Kick-off: sub-micro analog servo, 9 g class

Makers of foam model aircraft fit four to six small servos in each airframe, and they want one that drops into their present trays. We plan for 300,000 a year.

**Fit.** The tray opening is 24 x 12 mm, with two 2 mm screws on the centre line, 30 mm apart. The servo may reach 19 mm below the tray's upper face and 18 mm above it, and be 38 mm long without its horn. Mass is at most 10.5 g with the plug, wires not counted. The type must be readable once it is installed.

**Output.** At 4.8 V we need 0.13 N m at stall and 500 degrees a second unloaded. The working load is 0.25 kg at 18 mm from the axis, through a pushrod of 1 mm wire. Builders change horns, so the shaft must have the common 21-tooth, 4.8 mm micro spline. Free play at the horn is to stay under 3 degrees.

**Control.** The receiver supplies 4.8 to 6 V and a pulse every 20 ms. Neutral is 1.5 ms; 1 to 2 ms gives 90 degrees of travel, and 0.5 to 2.5 ms gives 90 degrees to each side. The lead is 180 mm long, with a three-way plug for 0.64 mm square pins at 2.54 mm pitch, plus in the middle.

**Use.** Flying fields are dusty; water is not a requirement. Control surfaces jam now and then, so a stall of a few seconds at 6 V must break nothing. After a crash, a builder should be able to change the gears with a small screwdriver.

**Means.** We have a tool room, moulding and assembly. Our regular suppliers cover turned, stamped, sintered and die-cast parts, springs, fasteners, small motors, sensors, cable sets, printed films and populated circuit boards.

# The design

## What the pushrod asks of the shaft

The working load is 0.25 kg x 9.81 x 18 mm = 0.044 N m, a third of the 0.13 N m stall rating. At stall the pushrod sees 0.13 / 0.018 = 7.2 N. The hard case is a jam at 6 V: motor torque rises with voltage, so the output reaches about 0.17 N m, or 9.4 N at the horn. Teeth, pin and stops are judged at that figure.

## Motor and sensor side by side

With 1.2 mm walls the case is 9.1 mm wide and 21.1 mm long inside at the lower seam. A round 10 mm motor does not fit. A round 8 mm can fits, but has 50 mm² of section against 70 mm² for a 10 mm can with flats 8 mm apart. If torque follows section, it gives about 0.86 mN m, where 1.14 is needed. I take the flat-sided can, 11.5 mm long.

It stands upright beside an 8.4 mm potentiometer, and together they span 19.7 mm of the length. Both hang under one deck. Below its underside at 14.8 mm come the motor (11.5), board (0.8), component room (1.5) and floor (1.0). The potentiometer is coaxial with the output, so its shaft also serves as an axle.

## Four reductions in a 9 mm room

The motor turns at 19,000 rpm free and gives 1.2 mN m at stall. Stages of 9:45, 8:36, 7:22 and 7:20 multiply to 202:1. At an assumed 60% efficiency, less 6% in the motor bridge, 1.2 x 202 x 0.6 x 0.94 = 137 N mm. Free speed is 19,000 x 6 / 202 = 564 degrees a second; the bridge takes little from that, because an unloaded motor draws little current.

Three even stages would need 5.9:1 each. A 7-tooth last pinion would then drive a 41-tooth wheel, which inside 9 mm means a module near 0.21 in place of 0.39. The teeth would be about half as thick at the root and carry nearly the same force.

The wheels overlap in layers on two axes 5.3 mm apart, and the motor stands 5.2 mm beyond the second. Modules grow from 0.195 to 0.39 and faces from 0.8 to 3.8 mm as torque rises. Each stack floats 0.2 mm, less than the 0.25 mm or more between wheels.

Brass would be stronger, but the output gear alone, about 250 mm³, would go from 0.34 to 2.1 g and take the servo past 10.5 g. The gears are moulded plastic. The motor pinion is plain PA6. The first gear is POM, which yields near 65 MPa: at a 6 V stall, with the shaft centres 0.065 mm open, its pinion sees 46 MPa at the root, and plain nylon would give way. The other three are PA6-GF30: at a 6 V stall the last tooth carries 170 / 3.9 = 44 N, and I estimate 90 MPa at its root. Plain moist nylon yields near 45 MPa; the filled grade breaks near 110.

## Shafts, sleeve and free play

The first and third gears run on a 0.9 mm pin held in blind holes at both ends. The last mesh presses on it with 43.6 / cos 25° = 48 N, 7.05 mm from one support and 2.0 mm from the other. That bends it to about 1,000 MPa, so the pin is hardened steel. A thicker pin would thin the first gear's pinion, which has only 0.27 mm between bore and tooth root.

The second gear runs on the potentiometer's 1.0 mm hardened stainless shaft. The output gear presses onto the flatted end of that shaft. Its 4.82 mm journal turns in a 4.9 mm sleeve, 2.2 mm long, in the top cover. Tooth and pushrod forces together put 57 / (4.9 x 2.2) = 5.3 MPa on the sleeve on average. The overhung horn adds edge pressure, and wear needs a test. At about 100 rpm I use grease and no ball bearing.

A lug on the output gear meets a stop in the cover 100 degrees from neutral. Its face is about 1 mm², so a 6 V stall puts some 43 MPa on the ABS. The stop catches a faulty signal or a hand; it isn't a working end.

## A case that keeps the centres together

A case split lengthwise would cut every shaft seat in two. I split it across, into three ABS pieces. The middle case holds the deck, with the seats of motor, potentiometer and pin in one moulding. The tabs belong to the top cover, so the force on the output sleeve reaches the tray without crossing a seam. Beyond the gear axes the cover drops to 23 mm, where a PET label, printed with the type, lies in a recess.

Four 1.2 x 20 mm screws pass from below through the two lower pieces and reach 4.3 mm into the top cover, where they form their own thread.

## Moulds for 300,000 sets

Every piece we shape is injection moulded, except the die-cut label and the etched board. Case pieces open straight along the shafts, with 0.6 or 1 degree of draft on the walls. Each wheel's gate sits in a well 0.3 mm deep, so its stub cannot rub. Fine teeth need close moulds: a 0.06 mm band on small bores and a 0.09 mm zone for each shaft's place.

The horn is plain PA6. A 6 V stall bends its arm at the hub to about 18 MPa.

## Board and lead

An analog loop of catalogue parts compares pulse and potentiometer on its own 3.3 V supply. The stalled motor draws 0.7 A at 4.8 V; less the bridge's 6%, that makes 0.82 A at 6 V, against 1 A for the tracks, 1.4 A for the bridge and 3 A for the plug. The board is soldered straight to two motor tags and three potentiometer pins, so no loose wires run between them.

The lead and plug are bought. A TPE strain relief is moulded onto the lead and trapped in a notch across the lower seam.

## Building it and changing gears

Potentiometer and motor, its pinion already pressed on, go into the middle case from below and are glued. The board follows, with its lead already on, and is soldered. From above come the pin, three gears, output gear, grease and top cover. Then come the bottom cover, screws, label, horn and horn screw.

For a gear change, the horn and four screws come off and the top cover lifts. The horn, screwed on again, serves as a handle to pull the output gear off its shaft. I estimate 60 N for that.

## Check against the brief

- **Tray:** met for the seated body, 23.5 x 11.5 mm at its widest in a 24 x 12 mm opening, with tab holes 30 mm apart. The strain relief stands out 4.2 mm, so the servo goes in tilted, lead first, and the soft sleeve must give by about a millimetre. To be tested.
- **Room:** met; 16.7 of 19 mm below, 15.4 of 18 mm above to the horn screw's head, 34.3 of 38 mm long without the horn.
- **Mass:** met, 9.4 g with plug against 10.5 g. The board's components aren't drawn, but in a room 1.5 mm high they weigh well under the 1.1 g left.
- **Type readable:** met; the label faces up, clear of the horn at neutral, and shows the type, A9 for analog and 9 g, in white letters 3.6 mm high.
- **Stall torque:** 0.137 N m by calculation, only 5% in hand. To be tested.
- **Speed:** 560 degrees a second by calculation, before gear friction. To be tested.
- **Working load:** met on torque, at a third of stall; wear of the output sleeve is to be tested.
- **Spline, pushrod, lead and plug:** met; 21 teeth on 4.8 mm, horn holes of 1.1 mm for the 1 mm wire, and a 180 mm lead whose plug has three contacts at 2.54 mm, plus in the middle.
- **Travel:** not met yet. 1 to 2 ms gives 90 degrees by design, but at the widest pulses I estimate 95 degrees one way and 87 the other, so one end probably misses. Before release the board's loop must be corrected until both ends reach 90 degrees, with neutral still at 1.5 ms; its part values have to be worked out, and the board in the model doesn't have them. To be tested.
- **Free play:** about 2.3 degrees estimated, against 3. Wider centres add to it, so the loosest set has to be worked out. To be tested.
- **Stall at 6 V:** to be tested for the few seconds asked; not safe yet for longer. With shaft centres 0.065 mm open, root stresses rise by a seventh: to 103 MPa on the output gear, which breaks near 110, and to 46 MPa on the first gear's pinion, which yields near 65. Two 0.09 mm zones can open the centres by 0.09 mm, before play in the bores; the stresses there must be worked out before the current limit below is fixed. The ABS end stop, at 43 MPa, has little in hand either, nor has the pin's upper hole in the cover, at 37 / (0.9 x 1.1) = 37 MPa. There is no clutch or current limit, and a stall held for tens of seconds overheats the motor inside the foam. Before release the board must limit the motor to about 0.7 A, which brings the output gear to 0.7 / 0.82 x 103 = 88 MPa, and cut back further when a stall lasts. That circuit has to be worked out, and the board in the model doesn't have it. The delay and the lower current need a heating test, and sensing the current may take some of the 5% in hand on torque.
- **Dust:** to be tested. The joints are lapped, except at the lead end, at the lower corners and for 6 mm each side where the first gear passes. The output sleeve has no seal.
- **Gear change:** possible with a screwdriver, except for the motor pinion, which is pressed on; the pull-off force is to be tested, and whether the potentiometer keeps hold of its shaft under it. Would you accept a new servo when that pinion fails?
- **Volume:** the moulded pieces suit it, but some sets will run slightly rough in the fine stages, because shaft places can close the centres by more than the 0.03 mm that the teeth allow. That stays open: before release the zones of the shaft seats must be narrowed until every set runs free.

design.py (build123d, millimetres) builds the pieces and their assembly, and ends with product, the parts list, where each made piece names the folder of its shop programs. Its other words: bodies: what moves as one, the first standing still; joins: how the copies of a body hold; joints: a tree, each at 0 in the pose drawn; stops: copies that meet at the end of a range; couples: gears, screws, belts and cables; cables: drawn only; order: each copy with the way it comes from, and how far; show: about six seconds of the product at work; yearly: how many are made in a year; spec: the ratings, loads, sizes and flows of such a product; drives: what moves each axis; tools: tool points with their payload; tolerances: datums, sizes and fits that matter, by piece.

FILE: design.py
"""Sub-micro analog servo, 9 g class: a brushed motor, four plastic spur stages and a potentiometer in a three-part case."""

from math import acos, cos, degrees, pi, radians, sin, tan

from build123d import *


# Case, outside. The three case pieces share one origin: the middle of the bottom face.
LENGTH, WIDTH = 23.5, 11.5  # at the lower seam, from which the draft runs both ways
DRAFT, COVER_DRAFT = 0.6, 1.0
CORNER, COVER_CORNER = 0.9, 0.5
LOWER_SEAM, UPPER_SEAM = 5.8, 16.7
LABEL_DECK, STEP_TOP = 23.0, 26.9
BEVEL_RUN, BEVEL_DROP = 1.4, 1.3
STEP_R, LOBE_R = 6.2, 3.3
RING_D, RING_H = 9.5, 0.5
EDGE_R = 0.3
TAB_SPAN, TAB_T, TAB_CORNER, TAB_BLEND = 34.5, 1.5, 1.2, 0.25
TAB_HOLE, TAB_PITCH = 2.4, 30.0  # for 2 mm mounting screws
LABEL_X, LABEL_L, LABEL_W, LABEL_T = 6.15, 5.6, 9.4, 0.1
LABEL_CORNER, LABEL_MARGIN, LABEL_SINK = 0.5, 0.15, 0.15
LETTER_H, LETTER_W, LETTER_PITCH, STROKE, PRINT_T = 3.6, 2.4, 3.6, 0.6, 0.02  # the type, printed on the label
RELIEF_R, RELIEF_H = 1.25, 1.0  # corner reliefs for the screw heads

# Case, inside
COVER_WALL, WALL, FLOOR = 1.05, 1.2, 1.0
DECK_TOP, DECK_UNDER = 16.0, 14.8
LIP_T, LIP_H, SPIGOT_T, SPIGOT_H, SEAM_PLAY = 0.6, 0.7, 0.9, 0.4, 0.05  # lapped joints
SCREW_INSET = 1.5  # from the sides and ends, where the heads show
SCREW_X, SCREW_Y = LENGTH / 2 - SCREW_INSET, WIDTH / 2 - SCREW_INSET
COVER_POST, CASE_POST, BOTTOM_POST = 1.4, 1.55, 1.85  # radii round the case screws
RIB_T, INSIDE_R, FLOOR_R = 0.9, 0.25, 0.15
LEAD_IN = 0.3

# Axes
OUTPUT_X = -6.0
MOTOR_CENTRES, CENTRES = 5.2, 5.3  # of stage 1, and of the other three
PIN_X = OUTPUT_X + CENTRES
MOTOR_X = PIN_X + MOTOR_CENTRES
TRAVEL, OVERTRAVEL = 90, 10  # to each side of neutral; the stops lie a little beyond

# Teeth: module, count, then profile shift, addendum and depth of the flank in modules; a full round root lies below the flank.
# Contact ratios from stage 1 to 4: 1.34, 1.27, 1.22, 1.18, and still 1.05 with the centres 0.065 open; with them 0.03 closed all still run free.
# A stall at 6 V, 0.17 N m, puts 25, 40, 60 and 80 MPa on the pinions' roots and 30, 55, 85 and 90 on the wheels', notch included; open centres add a seventh.
# Moist plain nylon yields at 45, so it serves for the motor pinion only; gear 1 is POM, which yields at 65, and the three after it are glass-filled nylon, which breaks at 110.
PRESSURE_ANGLE, BACKLASH, TOOTH_BEVEL = 25, 0.04, 0.15
FIRST_PINION, FIRST_WHEEL = (0.195, 9, 0.3, 0.9, 0.95), (0.195, 45, -0.65, 1.05, 0.85)  # the wheel is cut a little lean, as it grows in heat and damp
SECOND_PINION, SECOND_WHEEL = (0.24, 8, 0.5, 0.8, 1.05), (0.24, 36, -0.4, 1.15, 0.65)
THIRD_PINION, THIRD_WHEEL = (0.36, 7, 0.5, 0.8, 1.0), (0.36, 22, -0.25, 1.15, 0.65)
LAST_PINION, LAST_WHEEL = (0.39, 7, 0.25, 0.9, 0.7), (0.39, 20, -0.15, 0.95, 0.6)

# Gear stack: underside and face of each wheel. A pinion reaches up to the next gear on its axle.
# Each stack floats 0.2 between deck and cover, which is less than the gaps between the wheels.
GEAR_1_Z, GEAR_1_WHEEL = 16.2, 0.8
GEAR_2_Z, GEAR_2_WHEEL = 17.25, 1.5
GEAR_3_Z, GEAR_3_WHEEL = 19.05, 2.0
OUTPUT_Z, OUTPUT_FACE = 21.3, 3.8
END_PLAY, TOP_PLAY, GEAR_ROOM = 0.05, 0.1, 0.2  # under each gear, over each stack, and round each wheel
STACK_TOP = OUTPUT_Z + OUTPUT_FACE
PINION_Z, PINION_FACE, PINION_BORE_L = 15.8, 2.0, 1.4  # clear of the motor's nose over the shaft's whole float
RUN_PLAY, LEAST_PLAY = 0.03, 0.01  # of the compound gears on their axles
BORE_BAND, SEAT_BAND, SEAT_POSITION = 0.06, 0.08, 0.09  # teeth this fine need precision moulds: bands of bores, of larger seats, and of their places
PIN_PRESS, PINION_PRESS = 0.01, 0.02  # on the diameter; these only centre: two blind holes hold the pin, a knurl the pinion
PIN_D, PIN_L, PIN_Z, PIN_BOSS, PIN_ROOM = 0.9, 11, 15.3, 2.6, 0.15  # PIN_ROOM: over its end
REST_D = 4.4  # horseshoe on which gear 2 rests, and through it the output gear
WELL_D, WELL_DEPTH, WELL_R, OUTER_WELL_R = 1.4, 0.3, 2.2, 3.0  # sinks the gate's stub under each wheel, on gear 2 outside the horseshoe

# Output shaft and horn
BUSH_D, BUSH_WALL, BUSH_PLAY = 4.9, 0.9, 0.08  # a sleeve of the cover; greased, under 100 rpm
JOURNAL_D = BUSH_D - BUSH_PLAY
SPLINE_TEETH, SPLINE_D, SPLINE_ROOT, SPLINE_L = 21, 4.8, 4.3, 2.4  # the 21-tooth micro servo spline
SPLINE_PLAY = 0.02  # a push fit, which the horn screw clamps
LUG_R, LUG_H, LUG_ROOM, LUG_ANGLE = 4.4, 1.15, 0.1, 3 * 360 / LAST_WHEEL[1]  # the stop lug is three teeth wide
HORN_Z, HUB_D, HUB_H, HORN_EDGE = 27.8, 6.6, 3.3, 0.2
ARM_T, ARM_ROOT, ARM_TIP, ARM_L = 1.6, 5.8, 3.8, 18.3  # ARM_L: to the centre of the round tip
REACH, LINK_HOLE, LINK_PITCH, LINK_HOLES = 18.0, 1.1, 2.2, 5
HORN_ANGLE = 180 - 5 * 360 / SPLINE_TEETH  # the spline tooth nearest to square

# Thread-forming screws
CASE_SCREW_D, CASE_SCREW_L, CASE_SCREW_HEAD, CASE_SCREW_HEAD_H = 1.2, 20, 2.3, 1.0  # shank
CASE_SCREW_CLEAR, CASE_SCREW_PILOT = 1.3, 0.95
HORN_SCREW_D, HORN_SCREW_L, HORN_SCREW_HEAD, HORN_SCREW_HEAD_H = 2.0, 6, 3.7, 1.0  # shank
HORN_SCREW_CLEAR, HORN_SCREW_PILOT, HORN_SCREW_PITCH = 2.2, 1.7, 0.6
TIP_ROOM = 0.6  # beyond a screw's tip

# Motor: flat-sided M10 can, hanging under the deck
MOTOR_D, MOTOR_FLATS, MOTOR_L = 10, 8, 11.5
MOTOR_NOSE, MOTOR_NOSE_H, MOTOR_SHAFT = 4.0, 0.6, 0.8
MOTOR_CAP, MOTOR_TAG_Y, TAG_W, TAG_T, TAG_L = 1.5, 2.8, 0.8, 0.2, 1.6
KNURL_D, KNURL_L, KNURL_RIDGES = 0.85, 0.8, 12  # on the shaft, inside the pinion
MOTOR_RIB_PITCH, MOTOR_RIB_Z = 3.6, 8.5
SEAT_PLAY, NOSE_PLAY = 0.05, 0.02  # round the bodies of motor and potentiometer, and round the noses that centre them
UNIT_PLAY, UNIT_FLOAT = 0.01, 0.3  # of their shafts: across, and along, which is more than the gears' float

# Potentiometer
POT_D, POT_H, POT_BUSH, POT_BUSH_H = 8.4, 3.2, 2.4, 1.2
POT_SHAFT, POT_FLAT, POT_ROUND_L, POT_FLAT_L = 1.0, 0.8, 1.2, 1.8  # lengths within the output gear
SOCKET_L, SOCKET_ROUND = 3.2, 1.5  # in the output gear: round at its mouth, flatted beyond; the shaft bottoms on neither
SHAFT_PRESS, FLAT_PRESS = 0.01, 0.05  # on the diameter, which centres, and across the flat, which drives without play
POT_KEY_W, POT_KEY_R, POT_KEY_ANGLE, POT_SEAT_H = 1.2, 4.9, 45, 2.8
POT_PIN_Y, POT_PIN_PITCH, POT_PIN_D = -3.3, 1.2, 0.45  # three stiff pins reach through the board

# Board, with its front toward the bottom cover
BOARD_L, BOARD_W, BOARD_T, BOARD_CORNER = 16.6, 8.8, 0.8, 1.2
BOARD_TOP = DECK_UNDER - MOTOR_L
BOARD_TAG_HOLE, BOARD_WIRE_HOLE = 1.0, 0.7
LEAD_PAD_X, PAD_PITCH = -7.3, 1.4
LEDGE_PITCH, LEDGE_GRIP, LEDGE_PLAY = 13.0, 0.3, 0.2

# Lead, strain relief and plug
CORE_D, LEAD_Z = 1.1, 6.1
SLEEVE_W, SLEEVE_H, SLEEVE_L, SLEEVE_R = 5.6, 3.2, 4.2, 1.0
NECK_W, NECK_H, FLANGE_T, SQUEEZE, FLARE = 4.7, 2.3, 0.8, 0.2, 0.2
PLUG_L, PLUG_W, PLUG_T, PLUG_KEY, PLUG_PITCH = 14.0, 7.9, 2.6, 0.6, 2.54  # universal (JR) servo plug for 0.64 square pins
CONTACT_W, CONTACT_L, PLUG_FRONT = 1.7, 11.0, 0.8
CONTACT_X = PLUG_L - PLUG_FRONT - CONTACT_L
PLUG_PLACE = Location((-38, -48, 0))

ON_BASE = (Align.CENTER, Align.CENTER, Align.MIN)
HANGING = (Align.CENTER, Align.CENTER, Align.MAX)


def level(z):
    return Plane.XY.offset(z)


def lean(z):
    """What the draft has taken off each side of the case at height z."""
    return abs(min(z, UPPER_SEAM) - LOWER_SEAM) * tan(radians(DRAFT)) + max(z - UPPER_SEAM, 0) * tan(radians(COVER_DRAFT))


def polar(radius, angle):
    return radius * cos(radians(angle)), radius * sin(radians(angle))


def screw_places():
    return GridLocations(2 * SCREW_X, 2 * SCREW_Y, 2, 2)


def footprint(z, corner, length=LENGTH):
    """The case's outline at height z."""
    less = 2 * lean(z)
    with BuildSketch(level(z)) as outline:
        RectangleRounded(length - less, WIDTH - less, corner)
    return outline.sketch


def corner_posts(z, radius):
    """Four corner squares, each rounded about its screw."""
    side = 4 * SCREW_INSET
    with BuildSketch(level(z)) as posts:
        with GridLocations(2 * (SCREW_X - radius) + side, 2 * (SCREW_Y - radius) + side, 2, 2):
            RectangleRounded(side, side, radius)
    return posts.sketch


def room(z, wall, post):
    """The outline inside a wall at height z, round the four screw posts."""
    less = 2 * (wall + lean(z))
    posts = corner_posts(0, post)
    with BuildSketch(level(z)) as outline:
        Rectangle(LENGTH - less, WIDTH - less)
        add(posts, mode=Mode.SUBTRACT)
        fillet([v for v in outline.vertices() if abs(v.X) > (LENGTH - less) / 2 - 0.01 or abs(v.Y) > (WIDTH - less) / 2 - 0.01], INSIDE_R)
    return outline.sketch


def beside_step(z, wall):
    """What lies over the label deck, in front of the step and its lobe; with a wall, the same seen from inside."""
    with BuildSketch(level(z)) as outline:
        with Locations((OUTPUT_X, 0)):
            Rectangle(LENGTH, 2 * WIDTH, align=(Align.MIN, Align.CENTER))
            Circle(STEP_R - wall, mode=Mode.SUBTRACT)
        with Locations((PIN_X, 0)):
            Circle(LOBE_R - wall, mode=Mode.SUBTRACT)
    return outline.sketch


def bevel(wall):
    """Side view of the slope at the motor end."""
    x, drop = LENGTH / 2 - lean(LABEL_DECK) - BEVEL_RUN, 1.4 * wall
    with BuildSketch(Plane.XZ) as wedge:
        Polygon((x - BEVEL_RUN, LABEL_DECK + BEVEL_DROP - drop), (x + 2 * BEVEL_RUN, LABEL_DECK - 2 * BEVEL_DROP - drop), (x + 2 * BEVEL_RUN, LABEL_DECK + BEVEL_DROP), align=None)
    return wedge.sketch


def notch():
    """The opening for the strain relief, seen from the cable end."""
    with BuildSketch(Plane.YZ.offset(-LENGTH / 2 - 1)) as opening:
        with Locations((0, LEAD_Z)):
            Rectangle(NECK_W, NECK_H)
    return opening.sketch


def sector(z, outer, middle, angle, x=0):
    """A slice of a disc about the angle middle."""
    rim = [Vector(x, 0) + polar(outer, middle + k * angle / 2) for k in (-1, 0, 1)]
    with BuildSketch(level(z)) as piece:
        with BuildLine():
            ThreePointArc(*rim)
            Polyline(rim[2], (x, 0), rim[0])
        make_face()
    return piece.sketch


def tip_radius(teeth):
    module, count, shift, addendum, _ = teeth
    return module * (count / 2 + shift + addendum)


def spur(z, teeth, first=180):
    """Involute teeth, radial below the base circle, with roots that are tangent to both flanks; a tooth stands at the angle first."""
    module, count, shift, _, depth = teeth
    alpha, pitch_r, pitch = radians(PRESSURE_ANGLE), module * count / 2, 360 / count
    base_r, foot_r, tip_r = pitch_r * cos(alpha), pitch_r + module * (shift - depth), tip_radius(teeth)
    thickness = module * (pi / 2 + 2 * shift * tan(alpha)) - BACKLASH / 2
    start_r = max(base_r, foot_r)
    radii = [start_r + (tip_r - start_r) * (k / 5) ** 1.5 for k in range(6)]
    half = [degrees(thickness / (2 * pitch_r) + tan(alpha) - alpha - tan(acos(base_r / r)) + acos(base_r / r)) for r in radii]
    gap = radians(pitch / 2 - half[0])
    slope = gap + acos(base_r / start_r)
    root_r = foot_r * (cos(gap) - sin(gap) * (1 - sin(slope)) / cos(slope))
    with BuildSketch(level(z)) as outline:
        with BuildLine():
            for at in (first + k * pitch for k in range(count)):
                for side in (-1, 1):
                    Spline([polar(r, at + side * a) for r, a in zip(radii, half)])
                    if foot_r < base_r:
                        Line(polar(foot_r, at + side * half[0]), polar(base_r, at + side * half[0]))
                ThreePointArc(polar(tip_r, at - half[-1]), polar(tip_r, at), polar(tip_r, at + half[-1]))
                ThreePointArc(polar(foot_r, at + half[0]), polar(root_r, at + pitch / 2), polar(foot_r, at + pitch - half[0]))
        make_face()
    return outline.sketch


def serration(z, first, play=0):
    """The output spline, with a tooth at the angle first."""
    pitch, tip, root = 360 / SPLINE_TEETH, SPLINE_D / 2 + play, SPLINE_ROOT / 2 + play
    corners = [polar(r, first + (k + share) * pitch) for k in range(SPLINE_TEETH) for r, share in ((tip, -0.12), (tip, 0.12), (root, 0.4), (root, 0.6))]
    with BuildSketch(level(z)) as outline:
        Polygon(*corners, align=None)
    return outline.sketch


def flatted(z, less=0, flat_less=0):
    """The section of the potentiometer shaft's end, less on its diameter and across its flat."""
    with BuildSketch(level(z)) as outline:
        Circle((POT_SHAFT - less) / 2)
        with Locations((POT_FLAT - flat_less - (POT_SHAFT - less) / 2, 0)):
            Rectangle(POT_SHAFT, POT_SHAFT, align=(Align.MIN, Align.CENTER), mode=Mode.SUBTRACT)
    return outline.sketch


def pot_outline(z, play=0):
    """The potentiometer's round body with its two keys."""
    with BuildSketch(level(z)) as outline:
        Circle(POT_D / 2 + play)
        with PolarLocations(0, 2, -POT_KEY_ANGLE, 4 * POT_KEY_ANGLE):
            Rectangle(POT_KEY_R + play, POT_KEY_W + 2 * play, align=(Align.MIN, Align.CENTER))
    return outline.sketch


def motor_outline(z, more=0):
    """The section of the motor's can."""
    with BuildSketch(level(z)) as outline:
        Circle(MOTOR_D / 2 + more)
        Rectangle(2 * MOTOR_D, MOTOR_FLATS + 2 * more, mode=Mode.INTERSECT)
    return outline.sketch


def bevelled_end(radius, z, size):
    """The corner that a lead-in takes off teeth that end at height z."""
    with BuildSketch(Plane.XZ) as corner:
        Polygon((radius - 2 * size, z + size), (radius + size, z - 2 * size), (radius + size, z + size), align=None)
    return corner.sketch


def drafted(outline, height, angle=DRAFT, edge=0):
    """An outline drawn up or down from its own level, narrowing by the draft; edge rounds its far end."""
    base = Plane.XY.offset(outline.center().Z)
    with BuildPart() as prism:
        extrude(outline, amount=abs(height), dir=(0, 0, 1 if height > 0 else -1))
        draft(prism.faces().filter_by(lambda f: abs(f.normal_at().Z) < 0.5), base, angle if height > 0 else -angle)
        if edge:
            fillet(prism.faces().sort_by(Axis.Z)[-1 if height > 0 else 0].edges(), edge)
    return prism.part


def make_top_cover():
    ceiling, low_ceiling = STEP_TOP - COVER_WALL, LABEL_DECK - LABEL_SINK - COVER_WALL
    thrust_z = STACK_TOP + TOP_PLAY
    groove_top = thrust_z + LUG_H + END_PLAY
    with BuildPart() as hollow:  # the gear room
        add(drafted(room(UPPER_SEAM, COVER_WALL, COVER_POST), ceiling - UPPER_SEAM, COVER_DRAFT, FLOOR_R))
        add(drafted(beside_step(STEP_TOP, COVER_WALL + lean(STEP_TOP) - lean(UPPER_SEAM)), low_ceiling - STEP_TOP, COVER_DRAFT), mode=Mode.SUBTRACT)
        extrude(bevel(COVER_WALL), amount=WIDTH, both=True, mode=Mode.SUBTRACT)
        # the walls are eased round both stacks, and the stop lug runs in a groove under the ring
        eased = tip_radius(SECOND_WHEEL) + GEAR_ROOM + lean(GEAR_3_Z) - lean(UPPER_SEAM)
        for x, top in ((OUTPUT_X, ceiling), (PIN_X, GEAR_3_Z + GEAR_3_WHEEL + TOP_PLAY + GEAR_ROOM)):
            with Locations((x, 0, UPPER_SEAM)):
                Cone(eased, eased - lean(top) + lean(UPPER_SEAM), top - UPPER_SEAM, align=ON_BASE)
        with Locations((OUTPUT_X, 0, ceiling)):
            Cylinder(LUG_R + 0.12, groove_top - ceiling, align=ON_BASE)
        fillet(hollow.edges().group_by(Axis.Z)[-1], INSIDE_R)
    with BuildPart() as step:
        with BuildSketch(level(UPPER_SEAM)) as outline:
            add(footprint(UPPER_SEAM, COVER_CORNER).moved(Pos(Z=-UPPER_SEAM)))
            add(beside_step(0, 0), mode=Mode.SUBTRACT)
            fillet([v for v in outline.vertices() if OUTPUT_X < v.X < PIN_X + LOBE_R / 2], 0.5)
        add(drafted(outline.sketch, STEP_TOP - UPPER_SEAM, COVER_DRAFT, EDGE_R))
    with BuildPart() as tabs:
        add(drafted(footprint(UPPER_SEAM, TAB_CORNER, TAB_SPAN), TAB_T, COVER_DRAFT, 0.2))
        with Locations(level(UPPER_SEAM + TAB_T)), GridLocations(TAB_PITCH, 0, 2, 1):
            CounterSinkHole(TAB_HOLE / 2, TAB_HOLE / 2 + 0.15, TAB_T, 90)
        root = LENGTH / 2 - lean(UPPER_SEAM + TAB_T + TAB_BLEND)
        with BuildSketch(Plane.XZ):  # the tabs blend into the end walls
            with Locations((0, UPPER_SEAM + TAB_T)):
                Rectangle(2 * (root + TAB_BLEND), TAB_BLEND, align=(Align.CENTER, Align.MIN))
            with Locations((0, UPPER_SEAM + TAB_T + TAB_BLEND)), GridLocations(2 * (root + TAB_BLEND), 0, 2, 1):
                Circle(TAB_BLEND, mode=Mode.SUBTRACT)
        extrude(amount=WIDTH / 2 - lean(UPPER_SEAM) - COVER_CORNER, both=True)
    with BuildPart() as cover:
        add(drafted(footprint(UPPER_SEAM, COVER_CORNER), LABEL_DECK - UPPER_SEAM, COVER_DRAFT))
        extrude(bevel(0), amount=WIDTH, both=True, mode=Mode.SUBTRACT)
        fillet([e for f in cover.faces() if f.normal_at().Z > 0.5 for e in f.edges()], EDGE_R)
        add([step.part, tabs.part])
        # bearing ring and label recess
        with Locations((OUTPUT_X, 0, STEP_TOP)):
            Cylinder(RING_D / 2, RING_H, align=ON_BASE)
        fillet(cover.edges().group_by(Axis.Z)[-1], 0.4)
        with BuildSketch(level(LABEL_DECK)), Locations((LABEL_X, 0)):
            RectangleRounded(LABEL_L + 2 * LABEL_MARGIN, LABEL_W + 2 * LABEL_MARGIN, LABEL_CORNER + LABEL_MARGIN)
        extrude(amount=-LABEL_SINK, mode=Mode.SUBTRACT)
        add(hollow.part, mode=Mode.SUBTRACT)
        # stop for the output gear's lug and socket for the gear pin
        stop_angle = 360 - 2 * (TRAVEL + OVERTRAVEL) - LUG_ANGLE
        extrude(sector(thrust_z, STEP_R - COVER_WALL, 0, stop_angle, OUTPUT_X), amount=groove_top - thrust_z, dir=(0, 0, 1))
        with Locations((PIN_X, 0, thrust_z)):
            Cylinder(PIN_BOSS / 2, ceiling - thrust_z, align=ON_BASE)
        with Locations(Plane((PIN_X, 0, thrust_z), z_dir=(0, 0, -1))):
            CounterSinkHole(PIN_D / 2, PIN_D / 2 + 0.1, PIN_Z + PIN_L + PIN_ROOM - thrust_z, 90)
        # the output's bush is a full sleeve from the wheel up to the ring
        with Locations((OUTPUT_X, 0, thrust_z)):
            Cylinder(BUSH_D / 2 + BUSH_WALL, groove_top - thrust_z, align=ON_BASE)
        with Locations(Plane((OUTPUT_X, 0, thrust_z), z_dir=(0, 0, -1))):
            CounterSinkHole(BUSH_D / 2, BUSH_D / 2 + 0.1, STEP_TOP + RING_H - thrust_z, 90)
        with Locations(Plane((0, 0, UPPER_SEAM), (1, 0, 0), (0, 0, -1))), screw_places():
            CounterSinkHole(CASE_SCREW_PILOT / 2, CASE_SCREW_CLEAR / 2, RELIEF_H + CASE_SCREW_L + TIP_ROOM - UPPER_SEAM, 60)
    return cover.part


def make_middle_case():
    partition, wheel_room = MOTOR_X - MOTOR_D / 2 - SEAT_PLAY, tip_radius(FIRST_WHEEL) + GEAR_ROOM
    with BuildPart() as case:
        add(drafted(footprint(LOWER_SEAM, CORNER), UPPER_SEAM - LOWER_SEAM))
        # a spigot rises into the top cover; inside it the deck is sunk, and it is open where gear 1 passes
        extrude(room(UPPER_SEAM, COVER_WALL + SEAM_PLAY, COVER_POST + SEAM_PLAY), amount=SPIGOT_H)
        chamfer(case.faces().sort_by(Axis.Z)[-1].edges(), 0.15)
        extrude(room(DECK_TOP, COVER_WALL + SEAM_PLAY + SPIGOT_T, COVER_POST + SEAM_PLAY + SPIGOT_T), amount=UPPER_SEAM + SPIGOT_H - DECK_TOP, mode=Mode.SUBTRACT)
        with Locations((PIN_X, 0, UPPER_SEAM)):
            Box(1.3 * wheel_room, WIDTH, SPIGOT_H, align=ON_BASE, mode=Mode.SUBTRACT)
        add(drafted(room(LOWER_SEAM, WALL, CASE_POST), DECK_UNDER - LOWER_SEAM, edge=FLOOR_R), mode=Mode.SUBTRACT)
        # rebate for the bottom cover's lips
        extrude(room(LOWER_SEAM, WALL - LIP_T, CASE_POST), amount=LIP_H + 0.1, mode=Mode.SUBTRACT)
        extrude(notch(), amount=1.5 + WALL, mode=Mode.SUBTRACT)
        # seat for the potentiometer: three ribs, and a curved wall that lies between its keys
        with BuildSketch(level(DECK_UNDER)), Locations((OUTPUT_X, 0)):
            Rectangle(RIB_T, WIDTH - WALL)
            Rectangle(OUTPUT_X + (LENGTH - WALL) / 2, RIB_T, align=(Align.MAX, Align.CENTER))
        extrude(amount=-POT_SEAT_H)
        extrude(sector(DECK_UNDER, partition - OUTPUT_X, 0, 2 * POT_KEY_ANGLE, OUTPUT_X), amount=POT_SEAT_H, dir=(0, 0, -1))
        extrude(pot_outline(DECK_UNDER, SEAT_PLAY).moved(Pos(OUTPUT_X, 0)), amount=POT_SEAT_H, dir=(0, 0, -1), mode=Mode.SUBTRACT)
        with Locations((OUTPUT_X, 0, DECK_UNDER - POT_SEAT_H)):
            Cone(POT_D / 2 + 0.2, POT_D / 2 - 0.1, 2 * LEAD_IN, align=ON_BASE, mode=Mode.SUBTRACT)
        # ribs for the motor
        flat, wall = MOTOR_FLATS / 2 + SEAT_PLAY, WIDTH / 2 - WALL / 2
        with BuildSketch(level(DECK_UNDER)):
            with Locations((MOTOR_X, 0)), GridLocations(MOTOR_RIB_PITCH, flat + wall, 2, 2):
                Rectangle(RIB_T, wall - flat)
            with Locations((MOTOR_X + MOTOR_D / 2 + SEAT_PLAY, 0)):
                Rectangle(WALL + 0.2, RIB_T, align=(Align.MIN, Align.CENTER))
        extrude(amount=MOTOR_RIB_Z - DECK_UNDER, taper=DRAFT)
        extrude(motor_outline(MOTOR_RIB_Z, LEAD_IN + 0.1).moved(Pos(MOTOR_X, 0)), amount=1, taper=20, mode=Mode.SUBTRACT)  # lead-in on the ribs
        # boss for the gear pin, with a thrust face for gear 1, and a horseshoe under gear 2
        with Locations((OUTPUT_X, 0, DECK_TOP)):
            Cylinder(REST_D / 2, GEAR_2_Z - END_PLAY - DECK_TOP, align=ON_BASE)
        with Locations((PIN_X, 0, DECK_TOP)):
            Cylinder(wheel_room, GEAR_2_Z - DECK_TOP, align=ON_BASE, mode=Mode.SUBTRACT)
            Cylinder(PIN_BOSS / 2 - 0.1, GEAR_1_Z - END_PLAY - DECK_TOP, align=ON_BASE)
        with Locations((PIN_X, 0, GEAR_1_Z - END_PLAY)):
            CounterSinkHole((PIN_D - PIN_PRESS) / 2, PIN_D / 2 + 0.05, GEAR_1_Z - END_PLAY - PIN_Z, 90)
        # the holes that centre potentiometer and motor
        for x, nose in ((OUTPUT_X, POT_BUSH), (MOTOR_X, MOTOR_NOSE)):
            with Locations(Plane((x, 0, DECK_UNDER), z_dir=(0, 0, -1))):
                CounterSinkHole((nose + NOSE_PLAY) / 2, nose / 2 + 0.1, GEAR_2_Z - DECK_UNDER, 90)
        # the screw holes are cored from both ends
        half = (UPPER_SEAM - LOWER_SEAM) / 2
        for face, way in ((LOWER_SEAM, 1), (UPPER_SEAM, -1)):
            with Locations(Plane((0, 0, face), (1, 0, 0), (0, 0, way))), screw_places():
                Cone(CASE_SCREW_CLEAR / 2 + half * tan(radians(DRAFT)), CASE_SCREW_CLEAR / 2, half, align=ON_BASE, mode=Mode.SUBTRACT)
    return case.part


def make_bottom_cover():
    with BuildPart() as cover:
        add(drafted(footprint(LOWER_SEAM, CORNER), -LOWER_SEAM, edge=EDGE_R))
        extrude(corner_posts(0, RELIEF_R), amount=RELIEF_H, mode=Mode.SUBTRACT)
        # lips along both sides and the motor end
        with BuildSketch(level(LOWER_SEAM)):
            with GridLocations(0, WIDTH - 2 * WALL + LIP_T - SEAM_PLAY, 1, 2):
                Rectangle(2 * (SCREW_X - BOTTOM_POST), LIP_T - SEAM_PLAY)
            with Locations((LENGTH / 2 - WALL, 0)):
                Rectangle(LIP_T - SEAM_PLAY, 2 * (SCREW_Y - BOTTOM_POST), align=(Align.MIN, Align.CENTER))
        extrude(amount=LIP_H)
        chamfer(cover.edges().group_by(Axis.Z)[-1], LEAD_IN / 2)
        add(drafted(room(LOWER_SEAM, WALL, BOTTOM_POST), FLOOR - LOWER_SEAM, edge=FLOOR_R), mode=Mode.SUBTRACT)
        extrude(notch(), amount=1.5 + WALL, mode=Mode.SUBTRACT)
        # ledges that back the board up under a knock
        with Locations((0, 0, FLOOR)), GridLocations(LEDGE_PITCH, BOARD_W - 2 * LEDGE_GRIP + WALL, 2, 2):
            Box(RIB_T, WALL, BOARD_TOP - BOARD_T - LEDGE_PLAY - FLOOR, align=ON_BASE)
        with Locations(level(LOWER_SEAM)), screw_places():
            Hole(CASE_SCREW_CLEAR / 2, LOWER_SEAM)
    return cover.part


def gate_well(radius):
    """What is sunk into a wheel's underside round the gate."""
    with BuildPart() as well, Locations((radius, 0)):
        Cone(WELL_D / 2, WELL_D / 2 - 0.1, WELL_DEPTH, align=ON_BASE)
    return well.part


def compound_gear(wheel, wheel_face, pinion, height, axle, well_r=WELL_R, first=180):
    """A wheel with a pinion on top, running free on its axle."""
    with BuildPart() as gear:
        extrude(spur(0, wheel), amount=wheel_face)
        extrude(spur(wheel_face, pinion, first), amount=height - wheel_face)
        with Locations(Plane(origin=(0, 0, 0), z_dir=(0, 0, -1))):
            CounterSinkHole((axle + RUN_PLAY) / 2, axle / 2 + 0.1, height, 90)
        revolve(bevelled_end(tip_radius(pinion), height, TOOTH_BEVEL), Axis.Z, mode=Mode.SUBTRACT)
        add(gate_well(well_r), mode=Mode.SUBTRACT)
    return gear.part


def make_gear_1():
    return compound_gear(FIRST_WHEEL, GEAR_1_WHEEL, SECOND_PINION, GEAR_3_Z - END_PLAY - GEAR_1_Z, PIN_D, first=180 / SECOND_PINION[1])  # a gap faces gear 2


def make_gear_2():
    return compound_gear(SECOND_WHEEL, GEAR_2_WHEEL, THIRD_PINION, OUTPUT_Z - END_PLAY - GEAR_2_Z, POT_SHAFT, OUTER_WELL_R)


def make_gear_3():
    return compound_gear(THIRD_WHEEL, GEAR_3_WHEEL, LAST_PINION, STACK_TOP - GEAR_3_Z, PIN_D)


def make_motor_pinion():
    with BuildPart() as pinion:
        extrude(spur(0, FIRST_PINION), amount=PINION_FACE)
        revolve(bevelled_end(tip_radius(FIRST_PINION), PINION_FACE, TOOTH_BEVEL), Axis.Z, mode=Mode.SUBTRACT)
        with Locations(Plane(origin=(0, 0, 0), z_dir=(0, 0, -1))):
            CounterSinkHole((MOTOR_SHAFT - PINION_PRESS) / 2, MOTOR_SHAFT / 2 + 0.08, PINION_BORE_L, 90)  # blind: the shaft's end sets its height
    return pinion.part


def make_output_gear():
    shoulder = HORN_Z - OUTPUT_Z - 0.1
    top = HORN_Z + SPLINE_L - OUTPUT_Z
    with BuildPart() as gear:
        extrude(spur(0, LAST_WHEEL, first=180 / LAST_WHEEL[1]), amount=OUTPUT_FACE)  # a gap faces gear 3
        # the stop lug rises from three filled gaps that never come into mesh
        extrude(sector(0, LUG_R, 180, LUG_ANGLE), amount=OUTPUT_FACE + LUG_H, dir=(0, 0, 1))
        with BuildSketch(level(OUTPUT_FACE)):  # room for the bush between lug and journal
            Circle(BUSH_D / 2 + BUSH_WALL + LUG_ROOM)
        extrude(amount=LUG_H, mode=Mode.SUBTRACT)
        with BuildSketch(Plane.XZ):  # journal
            Polygon((0, OUTPUT_FACE), (JOURNAL_D / 2, OUTPUT_FACE), (JOURNAL_D / 2, shoulder - 0.2), (SPLINE_D / 2, shoulder), (0, shoulder), align=None)
        revolve(axis=Axis.Z)
        extrude(serration(shoulder, 180, -SPLINE_PLAY / 2), amount=top - shoulder)
        revolve(bevelled_end(SPLINE_D / 2, top, LEAD_IN), Axis.Z, mode=Mode.SUBTRACT)
        add(gate_well(WELL_R), mode=Mode.SUBTRACT)
        # socket for the potentiometer's shaft
        bore, mouth = (POT_SHAFT - SHAFT_PRESS) / 2, LEAD_IN / 2
        extrude(flatted(0, SHAFT_PRESS, FLAT_PRESS), amount=SOCKET_L, mode=Mode.SUBTRACT)
        with BuildSketch(Plane.XZ):
            Polygon((0, 0), (bore + mouth, 0), (bore, mouth), (bore, SOCKET_ROUND), (0, SOCKET_ROUND + bore), align=None)
        revolve(axis=Axis.Z, mode=Mode.SUBTRACT)
        with Locations((0, 0, top)):
            CounterSinkHole(HORN_SCREW_PILOT / 2, HORN_SCREW_CLEAR / 2, top - SOCKET_L, 90)
    return gear.part


def make_horn():
    with BuildPart() as horn:
        Cylinder(HUB_D / 2, HUB_H, align=ON_BASE)
        with BuildSketch(level(HUB_H)):
            with BuildLine():
                flank = Polyline((ARM_L, -ARM_TIP / 2), (0, -ARM_ROOT / 2), (0, ARM_ROOT / 2), (ARM_L, ARM_TIP / 2))
                TangentArc(flank @ 1, flank @ 0, tangent=flank % 1)
            make_face()
        extrude(amount=ARM_T, dir=(0, 0, -1))
        fillet(horn.faces().sort_by(Axis.Z)[-1].edges(), HORN_EDGE)
        extrude(serration(0, 0, SPLINE_PLAY / 2), amount=SPLINE_L, mode=Mode.SUBTRACT)
        Cone(SPLINE_D / 2 + 0.1, SPLINE_D / 2 - 0.4, 0.5, align=ON_BASE, mode=Mode.SUBTRACT)
        with Locations((0, 0, HUB_H)):
            Hole(HORN_SCREW_CLEAR / 2)
        with Locations(*[(REACH - k * LINK_PITCH, 0, HUB_H) for k in range(LINK_HOLES)]):
            Hole(LINK_HOLE / 2)
    return horn.part


def make_strain_relief():
    """Moulded onto the lead. Along x; the outside of the case's end wall is at x = 0."""
    with BuildPart() as relief:
        with BuildSketch(Plane.YZ):
            RectangleRounded(SLEEVE_W, SLEEVE_H, SLEEVE_R)
        extrude(amount=-SLEEVE_L, taper=3)
        fillet(relief.faces().sort_by(Axis.X)[0].edges(), EDGE_R)
        with BuildSketch(Plane.YZ):  # the neck, which the notch squeezes
            Rectangle(NECK_W, NECK_H + SQUEEZE)
        extrude(amount=WALL + 0.1)
        with BuildSketch(Plane.YZ.offset(WALL + 0.1)):  # flange behind the wall
            RectangleRounded(NECK_W, SLEEVE_H + 0.6, 0.5)
        extrude(amount=FLANGE_T)
        with BuildSketch(Plane.YZ):
            SlotOverall(3 * CORE_D, CORE_D)
        extrude(amount=SLEEVE_L, both=True, mode=Mode.SUBTRACT)
        chamfer(relief.faces().sort_by(Axis.X)[-1].inner_wires()[0].edges(), FLARE)  # the cores turn down to the board here
    return relief.part


def make_label():
    with BuildPart() as label:
        with BuildSketch():
            RectangleRounded(LABEL_L, LABEL_W, LABEL_CORNER)
        extrude(amount=LABEL_T)
        # the type, A9, reads along y: two blocks with their counters cut out, the A open below and the 9 at its lower left
        with BuildSketch(Plane((0, 0, LABEL_T), (0, 1, 0), (0, 0, 1))):
            with GridLocations(LETTER_PITCH, 0, 2, 1):
                Rectangle(LETTER_W, LETTER_H)
            with GridLocations(LETTER_PITCH, (LETTER_H - STROKE) / 2, 2, 2):
                Rectangle(LETTER_W - 2 * STROKE, (LETTER_H - 3 * STROKE) / 2, mode=Mode.SUBTRACT)
            with Locations((-LETTER_PITCH / 2, -LETTER_H / 2)):
                Rectangle(LETTER_W - 2 * STROKE, 3 * STROKE, mode=Mode.SUBTRACT)
            with Locations(((LETTER_PITCH - LETTER_W) / 2, (STROKE - LETTER_H) / 4)):
                Rectangle(3 * STROKE, (LETTER_H - 3 * STROKE) / 2, mode=Mode.SUBTRACT)
        extrude(amount=PRINT_T)
    return label.part


def make_board():
    with BuildPart() as board:
        with BuildSketch():
            RectangleRounded(BOARD_L, BOARD_W, BOARD_CORNER)
            with Locations((MOTOR_X, 0)), GridLocations(0, 2 * MOTOR_TAG_Y, 1, 2):
                Circle(BOARD_TAG_HOLE / 2, mode=Mode.SUBTRACT)
            with Locations((LEAD_PAD_X, 0)), GridLocations(0, PAD_PITCH, 1, 3):
                Circle(BOARD_WIRE_HOLE / 2, mode=Mode.SUBTRACT)
            with Locations((OUTPUT_X, -POT_PIN_Y)), GridLocations(POT_PIN_PITCH, 0, 3, 1):  # the board lies face down
                Circle(BOARD_WIRE_HOLE / 2, mode=Mode.SUBTRACT)
        extrude(amount=BOARD_T)
    return board.part


def make_motor_can():
    with BuildPart() as can:
        extrude(motor_outline(0), amount=MOTOR_CAP - MOTOR_L)
        fillet(can.edges().group_by(Axis.Z)[-1], 0.4)
        Cylinder(MOTOR_NOSE / 2, MOTOR_NOSE_H, align=ON_BASE)
        extrude(motor_outline(-MOTOR_L, -0.2), amount=MOTOR_CAP)  # the plastic end cap, with the rear bearing and two tags
        with Locations((0, 0, -MOTOR_L)), GridLocations(0, 2 * MOTOR_TAG_Y, 1, 2):
            Box(TAG_W, TAG_T, TAG_L, align=HANGING)
        with Locations((0, 0, MOTOR_NOSE_H)):
            Hole((MOTOR_SHAFT + UNIT_PLAY) / 2, MOTOR_NOSE_H + MOTOR_L - MOTOR_CAP / 3)
    return can.part


def make_motor_shaft():
    foot = MOTOR_CAP / 3 + UNIT_FLOAT - MOTOR_L
    with BuildPart() as shaft:
        with Locations((0, 0, foot)):
            Cylinder(MOTOR_SHAFT / 2, PINION_Z + PINION_BORE_L - DECK_UNDER - foot, align=ON_BASE)
        chamfer(shaft.edges().group_by(Axis.Z)[-1], 0.1)
        with BuildSketch(level(PINION_Z - DECK_UNDER)):  # straight knurl
            Polygon(*[polar(MOTOR_SHAFT - KNURL_D / 2 if k % 2 else KNURL_D / 2, k * 180 / KNURL_RIDGES) for k in range(2 * KNURL_RIDGES)], align=None)
        extrude(amount=KNURL_L)
    return shaft.part


def make_pot_body():
    with BuildPart() as body:
        extrude(pot_outline(0), amount=-POT_H)
        Cylinder(POT_BUSH / 2, POT_BUSH_H, align=ON_BASE)
        chamfer(body.edges().group_by(Axis.Z)[-1], 0.1)
        with Locations((0, POT_PIN_Y, -POT_H)), GridLocations(POT_PIN_PITCH, 0, 3, 1):
            Cylinder(POT_PIN_D / 2, MOTOR_L + TAG_L - POT_H, align=HANGING)
        with Locations((0, 0, POT_BUSH_H)):
            Hole((POT_SHAFT + UNIT_PLAY) / 2, POT_BUSH_H + POT_H - 0.5)
    return body.part


def make_pot_shaft():
    shoulder, foot = OUTPUT_Z + POT_ROUND_L - DECK_UNDER, 0.5 + UNIT_FLOAT - POT_H
    with BuildPart() as shaft:
        with Locations((0, 0, foot)):
            Cylinder(POT_SHAFT / 2, shoulder - foot, align=ON_BASE)
        extrude(flatted(shoulder), amount=POT_FLAT_L)
        chamfer(shaft.edges().group_by(Axis.Z)[-1], 0.1)
    return shaft.part


def make_gear_pin():
    with BuildPart() as pin:
        Cylinder(PIN_D / 2, PIN_L, align=ON_BASE)
        chamfer(pin.edges().filter_by(GeomType.CIRCLE), 0.1)
    return pin.part


def pan_screw(d, length, head_d, head_h, point):
    """A pan head with a cross recess, on a pointed shank."""
    with BuildPart() as screw:
        with BuildSketch(Plane.XZ):
            with BuildLine():
                Polyline((0, head_h), (0, -length), (0.1 * d, -length), (d / 2, point - length), (d / 2, 0), (head_d / 2, 0), (head_d / 2, 0.25 * head_h))
                crown = TangentArc((0, head_h), (0.33 * head_d, 0.85 * head_h), tangent=(1, 0))
                TangentArc(crown @ 1, (head_d / 2, 0.25 * head_h), tangent=crown % 1)
            make_face()
        revolve(axis=Axis.Z)
        for side in (Plane.XZ, Plane.YZ):
            with BuildSketch(side):
                Polygon((-0.35 * head_d, head_h), (-0.1 * head_d, 0.1 * head_h), (0.1 * head_d, 0.1 * head_h), (0.35 * head_d, head_h), align=None)
            extrude(amount=0.07 * head_d, both=True, mode=Mode.SUBTRACT)
        with Locations((0, 0, 0.1 * head_h)):
            Cone(0.08 * head_d, 0.2 * head_d, head_h, align=ON_BASE, mode=Mode.SUBTRACT)
    return screw.part


def make_case_screw():
    return pan_screw(CASE_SCREW_D, CASE_SCREW_L, CASE_SCREW_HEAD, CASE_SCREW_HEAD_H, 0.8 * CASE_SCREW_D)


def make_horn_screw():
    return pan_screw(HORN_SCREW_D, HORN_SCREW_L, HORN_SCREW_HEAD, HORN_SCREW_HEAD_H, HORN_SCREW_PITCH)


def make_plug_housing():
    """Along +x from the wire end; two bevelled edges key it."""
    with BuildPart() as plug:
        Box(PLUG_L, PLUG_W, PLUG_T, align=(Align.MIN, Align.CENTER, Align.MIN))
        chamfer(plug.edges().filter_by(Axis.X).group_by(Axis.Z)[-1], PLUG_KEY)
        with BuildSketch(Plane.YZ), Locations((0, PLUG_T / 2)), GridLocations(PLUG_PITCH, 0, 3, 1):
            Rectangle(CONTACT_W, CONTACT_W)
        extrude(amount=PLUG_L - PLUG_FRONT, mode=Mode.SUBTRACT)
        with BuildSketch(Plane.YZ.offset(PLUG_L)), Locations((0, PLUG_T / 2)), GridLocations(PLUG_PITCH, 0, 3, 1):
            Rectangle(1.4, 1.4)
        extrude(amount=-PLUG_FRONT, taper=20, mode=Mode.SUBTRACT)
        with Locations((PLUG_L * 0.6, 0, PLUG_T)), GridLocations(0, PLUG_PITCH, 1, 3):  # latch windows
            Box(3.0, 1.2, PLUG_T / 2, align=HANGING, mode=Mode.SUBTRACT)
    return plug.part


def make_plug_contact():
    """Along +x: a crimp barrel, then a square socket."""
    with BuildPart() as contact:
        with BuildSketch(Plane.YZ):
            Circle(CONTACT_W / 2 - 0.05)
        extrude(amount=CONTACT_L / 2)
        with BuildSketch(Plane.YZ.offset(CONTACT_L / 2)):
            Rectangle(CONTACT_W, CONTACT_W)
        extrude(amount=CONTACT_L / 2)
        with BuildSketch(Plane.YZ):
            Circle(CORE_D / 2)
        extrude(amount=CONTACT_L / 3, mode=Mode.SUBTRACT)
        with BuildSketch(Plane.YZ.offset(CONTACT_L)):
            Rectangle(0.7, 0.7)
        extrude(amount=-CONTACT_L / 2, mode=Mode.SUBTRACT)
    return contact.part


def lead_core(k, colour):
    low = CORE_D / 2
    way = [((-22, -1.7, 5.4), 200, -0.16), ((-33, -4.0, 3.8), 187, -0.16), ((-47.6, -5.6, 1.5), 188, -0.14),
           ((-64, -8.5, low), 190, 0), ((-87, -12.7, low), 192, 0), ((-101, -30, low), 270, 0), ((-83, -48, low), 360, 0), ((-52, -48, low), 360, 0)]
    points = [[[LEAD_PAD_X, k * PAD_PITCH, BOARD_TOP], [-0.15, 0, 1]]]
    points += [[[x - LENGTH / 2, k * CORE_D, LEAD_Z], [-1, 0, 0]] for x in (WALL, -SLEEVE_L)]
    points += [[list(Vector(at) + polar(k * CORE_D, heading - 90)), [*polar(1, heading), rise]] for at, heading, rise in way]
    points += [[list((PLUG_PLACE * Pos(x, -k * PLUG_PITCH, PLUG_T / 2)).position), [1, 0, 0]] for x in (-1, CONTACT_X + 2)]
    return {"d": CORE_D, "finish": colour, "through": [["case", *p] for p in points]}


def hinge(name, moves, x, z, **more):
    return {"name": name, "type": "hinge", "on": "case", "moves": moves, "at": [x, 0, z], "axis": [0, 0, 1], **more}


def stage(follows, drive, pinion, wheel, between):
    return {"follows": follows, "drive": drive, "ratio": -wheel[1] / pinion[1], "between": between}


def held(x, z, d, band, **more):
    """A round face about an upright axis, held within a band about its size."""
    return {"at": [x, 0, z], "d": d, "size": [-band / 2, band / 2], **more}


def running_bore(axle):
    """A compound gear's bore, whose band begins at the least play."""
    under = LEAST_PLAY - RUN_PLAY
    return {"features": [{"at": [0, 0, 1], "d": axle + RUN_PLAY, "size": [round(under, 3), round(under + BORE_BAND, 3)]}]}

if __name__ == "__main__":
    case_screw, contact = make_case_screw(), make_plug_contact()
    assembly = Compound(children=[
        Location((0, 0, 0)) * make_middle_case(),  # Middle case-1
        Location((0, 0, 0)) * make_top_cover(),  # Top cover-1
        Location((0, 0, 0)) * make_bottom_cover(),  # Bottom cover-1
        *[Location((p.position.X, p.position.Y, RELIEF_H), (180, 0, 0)) * case_screw for p in screw_places()],  # Case screw
        Location((LABEL_X, 0, LABEL_DECK - LABEL_SINK)) * make_label(),  # Label-1
        Location((MOTOR_X, 0, DECK_UNDER)) * make_motor_can(),  # Motor can-1
        Location((MOTOR_X, 0, DECK_UNDER)) * make_motor_shaft(),  # Motor shaft-1
        Location((MOTOR_X, 0, PINION_Z)) * make_motor_pinion(),  # Motor pinion-1
        Location((PIN_X, 0, PIN_Z)) * make_gear_pin(),  # Gear pin-1
        Location((PIN_X, 0, GEAR_1_Z)) * make_gear_1(),  # First gear-1
        Location((OUTPUT_X, 0, GEAR_2_Z)) * make_gear_2(),  # Second gear-1
        Location((PIN_X, 0, GEAR_3_Z)) * make_gear_3(),  # Third gear-1
        Location((OUTPUT_X, 0, OUTPUT_Z)) * make_output_gear(),  # Output gear-1
        Location((OUTPUT_X, 0, DECK_UNDER)) * make_pot_body(),  # Potentiometer body-1
        Location((OUTPUT_X, 0, DECK_UNDER)) * make_pot_shaft(),  # Potentiometer shaft-1
        Location((OUTPUT_X, 0, HORN_Z), (0, 0, HORN_ANGLE)) * make_horn(),  # Horn-1
        Location((OUTPUT_X, 0, HORN_Z + HUB_H), (0, 0, 20)) * make_horn_screw(),  # Horn screw-1
        Location((0, 0, BOARD_TOP), (180, 0, 0)) * make_board(),  # Control board-1
        Location((-LENGTH / 2, 0, LEAD_Z)) * make_strain_relief(),  # Strain relief-1
        PLUG_PLACE * make_plug_housing(),  # Plug housing-1
        *[PLUG_PLACE * Location((CONTACT_X, k * PLUG_PITCH, PLUG_T / 2)) * contact for k in (-1, 0, 1)],  # Plug contact
    ])


MOTOR = "brushed DC motor M10, 10 x 8 x 11.5, 4.8 V 0.7 A, 19000 rpm, 1.2 mN m at stall, knurled shaft 0.8, anticlockwise seen from the shaft with plus on its marked tag"
POT = "servo potentiometer 5k linear, 8.4 round, 280 deg, long board pins, hardened stainless shaft 1.0 with flat"
PLUG = "servo lead 180 mm, 3 x 28 AWG, with universal plug, 2.54 pitch, 3 A contacts"
STALL = 0.13  # N m at the output, at 4.8 V
UP, DOWN = [0, 0, 1], [0, 0, -1]

product = {
    "name": "Sub-micro analog servo, 9 g",
    "yearly": 300000,
    "pieces": {
        "Top cover": {"folder": "top_cover", "material": "ABS", "finish": "#1c1c1c plastic"},
        "Middle case": {"folder": "middle_case", "material": "ABS", "finish": "#1c1c1c plastic"},
        "Bottom cover": {"folder": "bottom_cover", "material": "ABS", "finish": "#1c1c1c plastic"},
        "Label": {"folder": "label", "material": "PET", "finish": "#303030 plastic"},  # the raised letters are white ink
        "Motor pinion": {"folder": "motor_pinion", "material": "PA6", "finish": "white plastic"},
        "First gear": {"folder": "first_gear", "material": "POM", "finish": "white plastic"},
        "Second gear": {"folder": "second_gear", "material": "PA6-GF30", "finish": "white plastic"},
        "Third gear": {"folder": "third_gear", "material": "PA6-GF30", "finish": "white plastic"},
        "Output gear": {"folder": "output_gear", "material": "PA6-GF30", "finish": "white plastic"},
        "Horn": {"folder": "horn", "material": "PA6", "finish": "#e6e4e4 plastic"},
        "Strain relief": {"folder": "strain_relief", "material": "TPE", "finish": "black rubber"},  # a grade that bonds to the lead's PVC
        "Control board": {"folder": "control_board", "material": "FR4", "finish": "green"},
        "Gear pin": {"bought": f"hardened and ground steel shaft {PIN_D:g} h6 x {PIN_L}", "material": "steel", "finish": "steel", "grams": 0.055},
        "Case screw": {"bought": f"TAPPING {CASE_SCREW_D}x{CASE_SCREW_L}", "finish": "nickel"},
        "Horn screw": {"bought": f"pan head screw for plastics {HORN_SCREW_D:g} x {HORN_SCREW_L}, cross recess", "material": "steel", "finish": "nickel", "grams": 0.2,
                       "threads": [{"male": True, "d": HORN_SCREW_D, "pitch": -HORN_SCREW_PITCH, "from": [0, 0, 0], "to": [0, 0, -HORN_SCREW_L]}]},
        "Motor can": {"bought": MOTOR, "material": "steel", "finish": "nickel", "grams": 3.0},
        "Motor shaft": {"bought": MOTOR, "material": "steel", "finish": "steel", "grams": 0.05},
        "Potentiometer body": {"bought": POT, "material": "phenolic", "finish": "black plastic", "grams": 0.55},
        "Potentiometer shaft": {"bought": POT, "material": "stainless steel 420", "finish": "steel", "grams": 0.07},
        "Plug housing": {"bought": PLUG, "material": "PA6", "finish": "black plastic", "grams": 0.2},
        "Plug contact": {"bought": PLUG, "material": "phosphor bronze", "finish": "gold", "grams": 0.07},
    },
    "bodies": {
        "case": ["Middle case-1"],
        "output": ["Output gear-1", "Potentiometer shaft-1", "Horn-1", "Horn screw-1"],
        "third gear": ["Third gear-1"],
        "second gear": ["Second gear-1"],
        "first gear": ["First gear-1"],
        "rotor": ["Motor shaft-1", "Motor pinion-1"],
    },
    "joins": [
        ["Gear pin-1", "Middle case-1", "press"],
        ["Motor pinion-1", "Motor shaft-1", "press"],
        ["Output gear-1", "Potentiometer shaft-1", "press"],
        ["Motor can-1", "Middle case-1", "glue"],
        ["Potentiometer body-1", "Middle case-1", "glue"],
        ["Control board-1", "Motor can-1", "solder"],
        ["Control board-1", "Potentiometer body-1", "solder"],
        ["Label-1", "Top cover-1", "glue"],
    ],
    "joints": [
        hinge("output", "output", OUTPUT_X, STEP_TOP, range=[-TRAVEL, TRAVEL]),
        hinge("third gear", "third gear", PIN_X, GEAR_3_Z),
        hinge("second gear", "second gear", OUTPUT_X, GEAR_2_Z),
        hinge("first gear", "first gear", PIN_X, GEAR_1_Z),
        hinge("rotor", "rotor", MOTOR_X, DECK_UNDER),
    ],
    "stops": [{"joint": "output", "at": way * (TRAVEL + OVERTRAVEL), "between": ["Output gear-1", "Top cover-1"]} for way in (-1, 1)],
    "couples": [
        stage("third gear", "output", LAST_PINION, LAST_WHEEL, ["Third gear-1", "Output gear-1"]),
        stage("second gear", "third gear", THIRD_PINION, THIRD_WHEEL, ["Second gear-1", "Third gear-1"]),
        stage("first gear", "second gear", SECOND_PINION, SECOND_WHEEL, ["First gear-1", "Second gear-1"]),
        stage("rotor", "first gear", FIRST_PINION, FIRST_WHEEL, ["Motor pinion-1", "First gear-1"]),
    ],
    # 202 : 1 at 60%, less 6% in the bridge, turns the motor's 1.2 mN m into 0.137 N m, and its 19000 rpm into 560 deg/s, at 4.8 V.
    "drives": [{"joint": "output", "by": ["Motor can-1", "Motor shaft-1"], "rated": 0.045, "peak": STALL, "speed": 500, "brake": False}],
    "tools": [{"on": "Horn-1", "at": list(Vector(OUTPUT_X, 0, HORN_Z + HUB_H) + polar(REACH, HORN_ANGLE)), "payload_kg": 0.25}],
    # Supply: 4.8 to 6 V from the receiver, 0.8 A at stall; red core to J1.2, brown core to J1.3, 28 AWG, plug 3 A. U1 makes 3.3 V for the control.
    # Command: orange core to J1.1; 1.5 ms is neutral, and each 11 us more turns the horn a degree anticlockwise.
    # Motor: the MOSFET bridge Q3 to Q6, for 1.4 A, on tracks for 1 A; its two tags are soldered into the board at M1, the marked one toward +y.
    # Potentiometer: across the 3.3 V, by its own three pins in the board at RV1; the anticlockwise end of its track, toward -x, is on plus.
    # No brake, fan, fuse or stop button: when the pulses stop, the bridge is open and the motor is without power.
    "cables": [lead_core(-1, "#e08a1e plastic"), lead_core(0, "#c8282d plastic"), lead_core(1, "#4a302c plastic")],
    "order": [
        {"put": ["Middle case-1"]},
        {"put": ["Potentiometer body-1", "Potentiometer shaft-1"], "from": DOWN, "travel": 22},
        {"group": "motor", "steps": [{"put": ["Motor can-1", "Motor shaft-1"]}, {"put": ["Motor pinion-1"], "from": UP, "travel": 5}]},
        {"put": ["@motor"], "from": DOWN, "travel": 16},
        # The lead, with its strain relief and plug, is soldered to the board on the bench. The board then goes over five stiff pins, soldered from below.
        {"put": ["Control board-1", "Strain relief-1"], "from": DOWN, "travel": 8},
        {"put": ["Plug housing-1", "Plug contact-1", "Plug contact-2", "Plug contact-3"], "from": UP, "travel": 10},
        {"put": ["Gear pin-1"], "from": UP, "travel": 10},
        {"put": ["First gear-1"], "from": UP, "travel": 10},
        {"put": ["Second gear-1"], "from": UP, "travel": 10},
        {"put": ["Third gear-1"], "from": UP, "travel": 10},
        {"put": ["Output gear-1"], "from": UP, "travel": 10},
        # Teeth, pin and journal are greased before the cover goes on; the grease isn't drawn
        {"put": ["Top cover-1"], "from": UP, "travel": 16},
        {"put": ["Bottom cover-1"], "from": DOWN, "travel": 8},
        {"put": [f"Case screw-{k}" for k in (1, 2, 3, 4)], "from": DOWN, "travel": 22},
        {"put": ["Label-1"], "from": UP, "travel": 10},
        {"put": ["Horn-1"], "from": UP, "travel": 6},
        {"put": ["Horn screw-1"], "from": UP, "travel": 8},
    ],
    "show": [
        {"move": {"output": 45}, "seconds": 0.8},
        {"move": {"output": -45}, "seconds": 1.2},
        {"move": {"output": TRAVEL}, "seconds": 1.4},
        {"move": {"output": -TRAVEL}, "seconds": 1.8},
        {"move": {"output": 0}, "seconds": 1.0},
    ],
    "tolerances": {
        "Middle case": {"features": [held(PIN_X, PIN_Z + 0.4, PIN_D - PIN_PRESS, BORE_BAND, position=SEAT_POSITION),
                                     held(OUTPUT_X, DECK_UNDER + 0.4, POT_BUSH + NOSE_PLAY, SEAT_BAND, position=SEAT_POSITION),
                                     held(MOTOR_X, DECK_UNDER + 0.4, MOTOR_NOSE + NOSE_PLAY, SEAT_BAND, position=SEAT_POSITION)]},
        "Top cover": {"features": [held(OUTPUT_X, STEP_TOP, BUSH_D, SEAT_BAND, position=SEAT_POSITION),
                                   held(PIN_X, PIN_Z + PIN_L - 0.4, PIN_D, BORE_BAND, position=SEAT_POSITION)]},
        "Motor pinion": {"features": [held(0, 1, MOTOR_SHAFT - PINION_PRESS, BORE_BAND)]},
        "First gear": running_bore(PIN_D),
        "Second gear": running_bore(POT_SHAFT),
        "Third gear": running_bore(PIN_D),
        "Output gear": {"features": [held(0, 1, POT_SHAFT - SHAFT_PRESS, BORE_BAND), held(0, OUTPUT_FACE + 1, JOURNAL_D, SEAT_BAND)]},
    },
    "spec": {
        "grams": 9.4,
        "volts": 4.8,
        "loads": [{"joint": "output", "newton_metres": STALL}],
        "work": [{"drive": "rotor", "by": "motor", "out": "output", "newtons": 1000 * STALL, "rated": 1.2}],  # both in N mm
    },
}
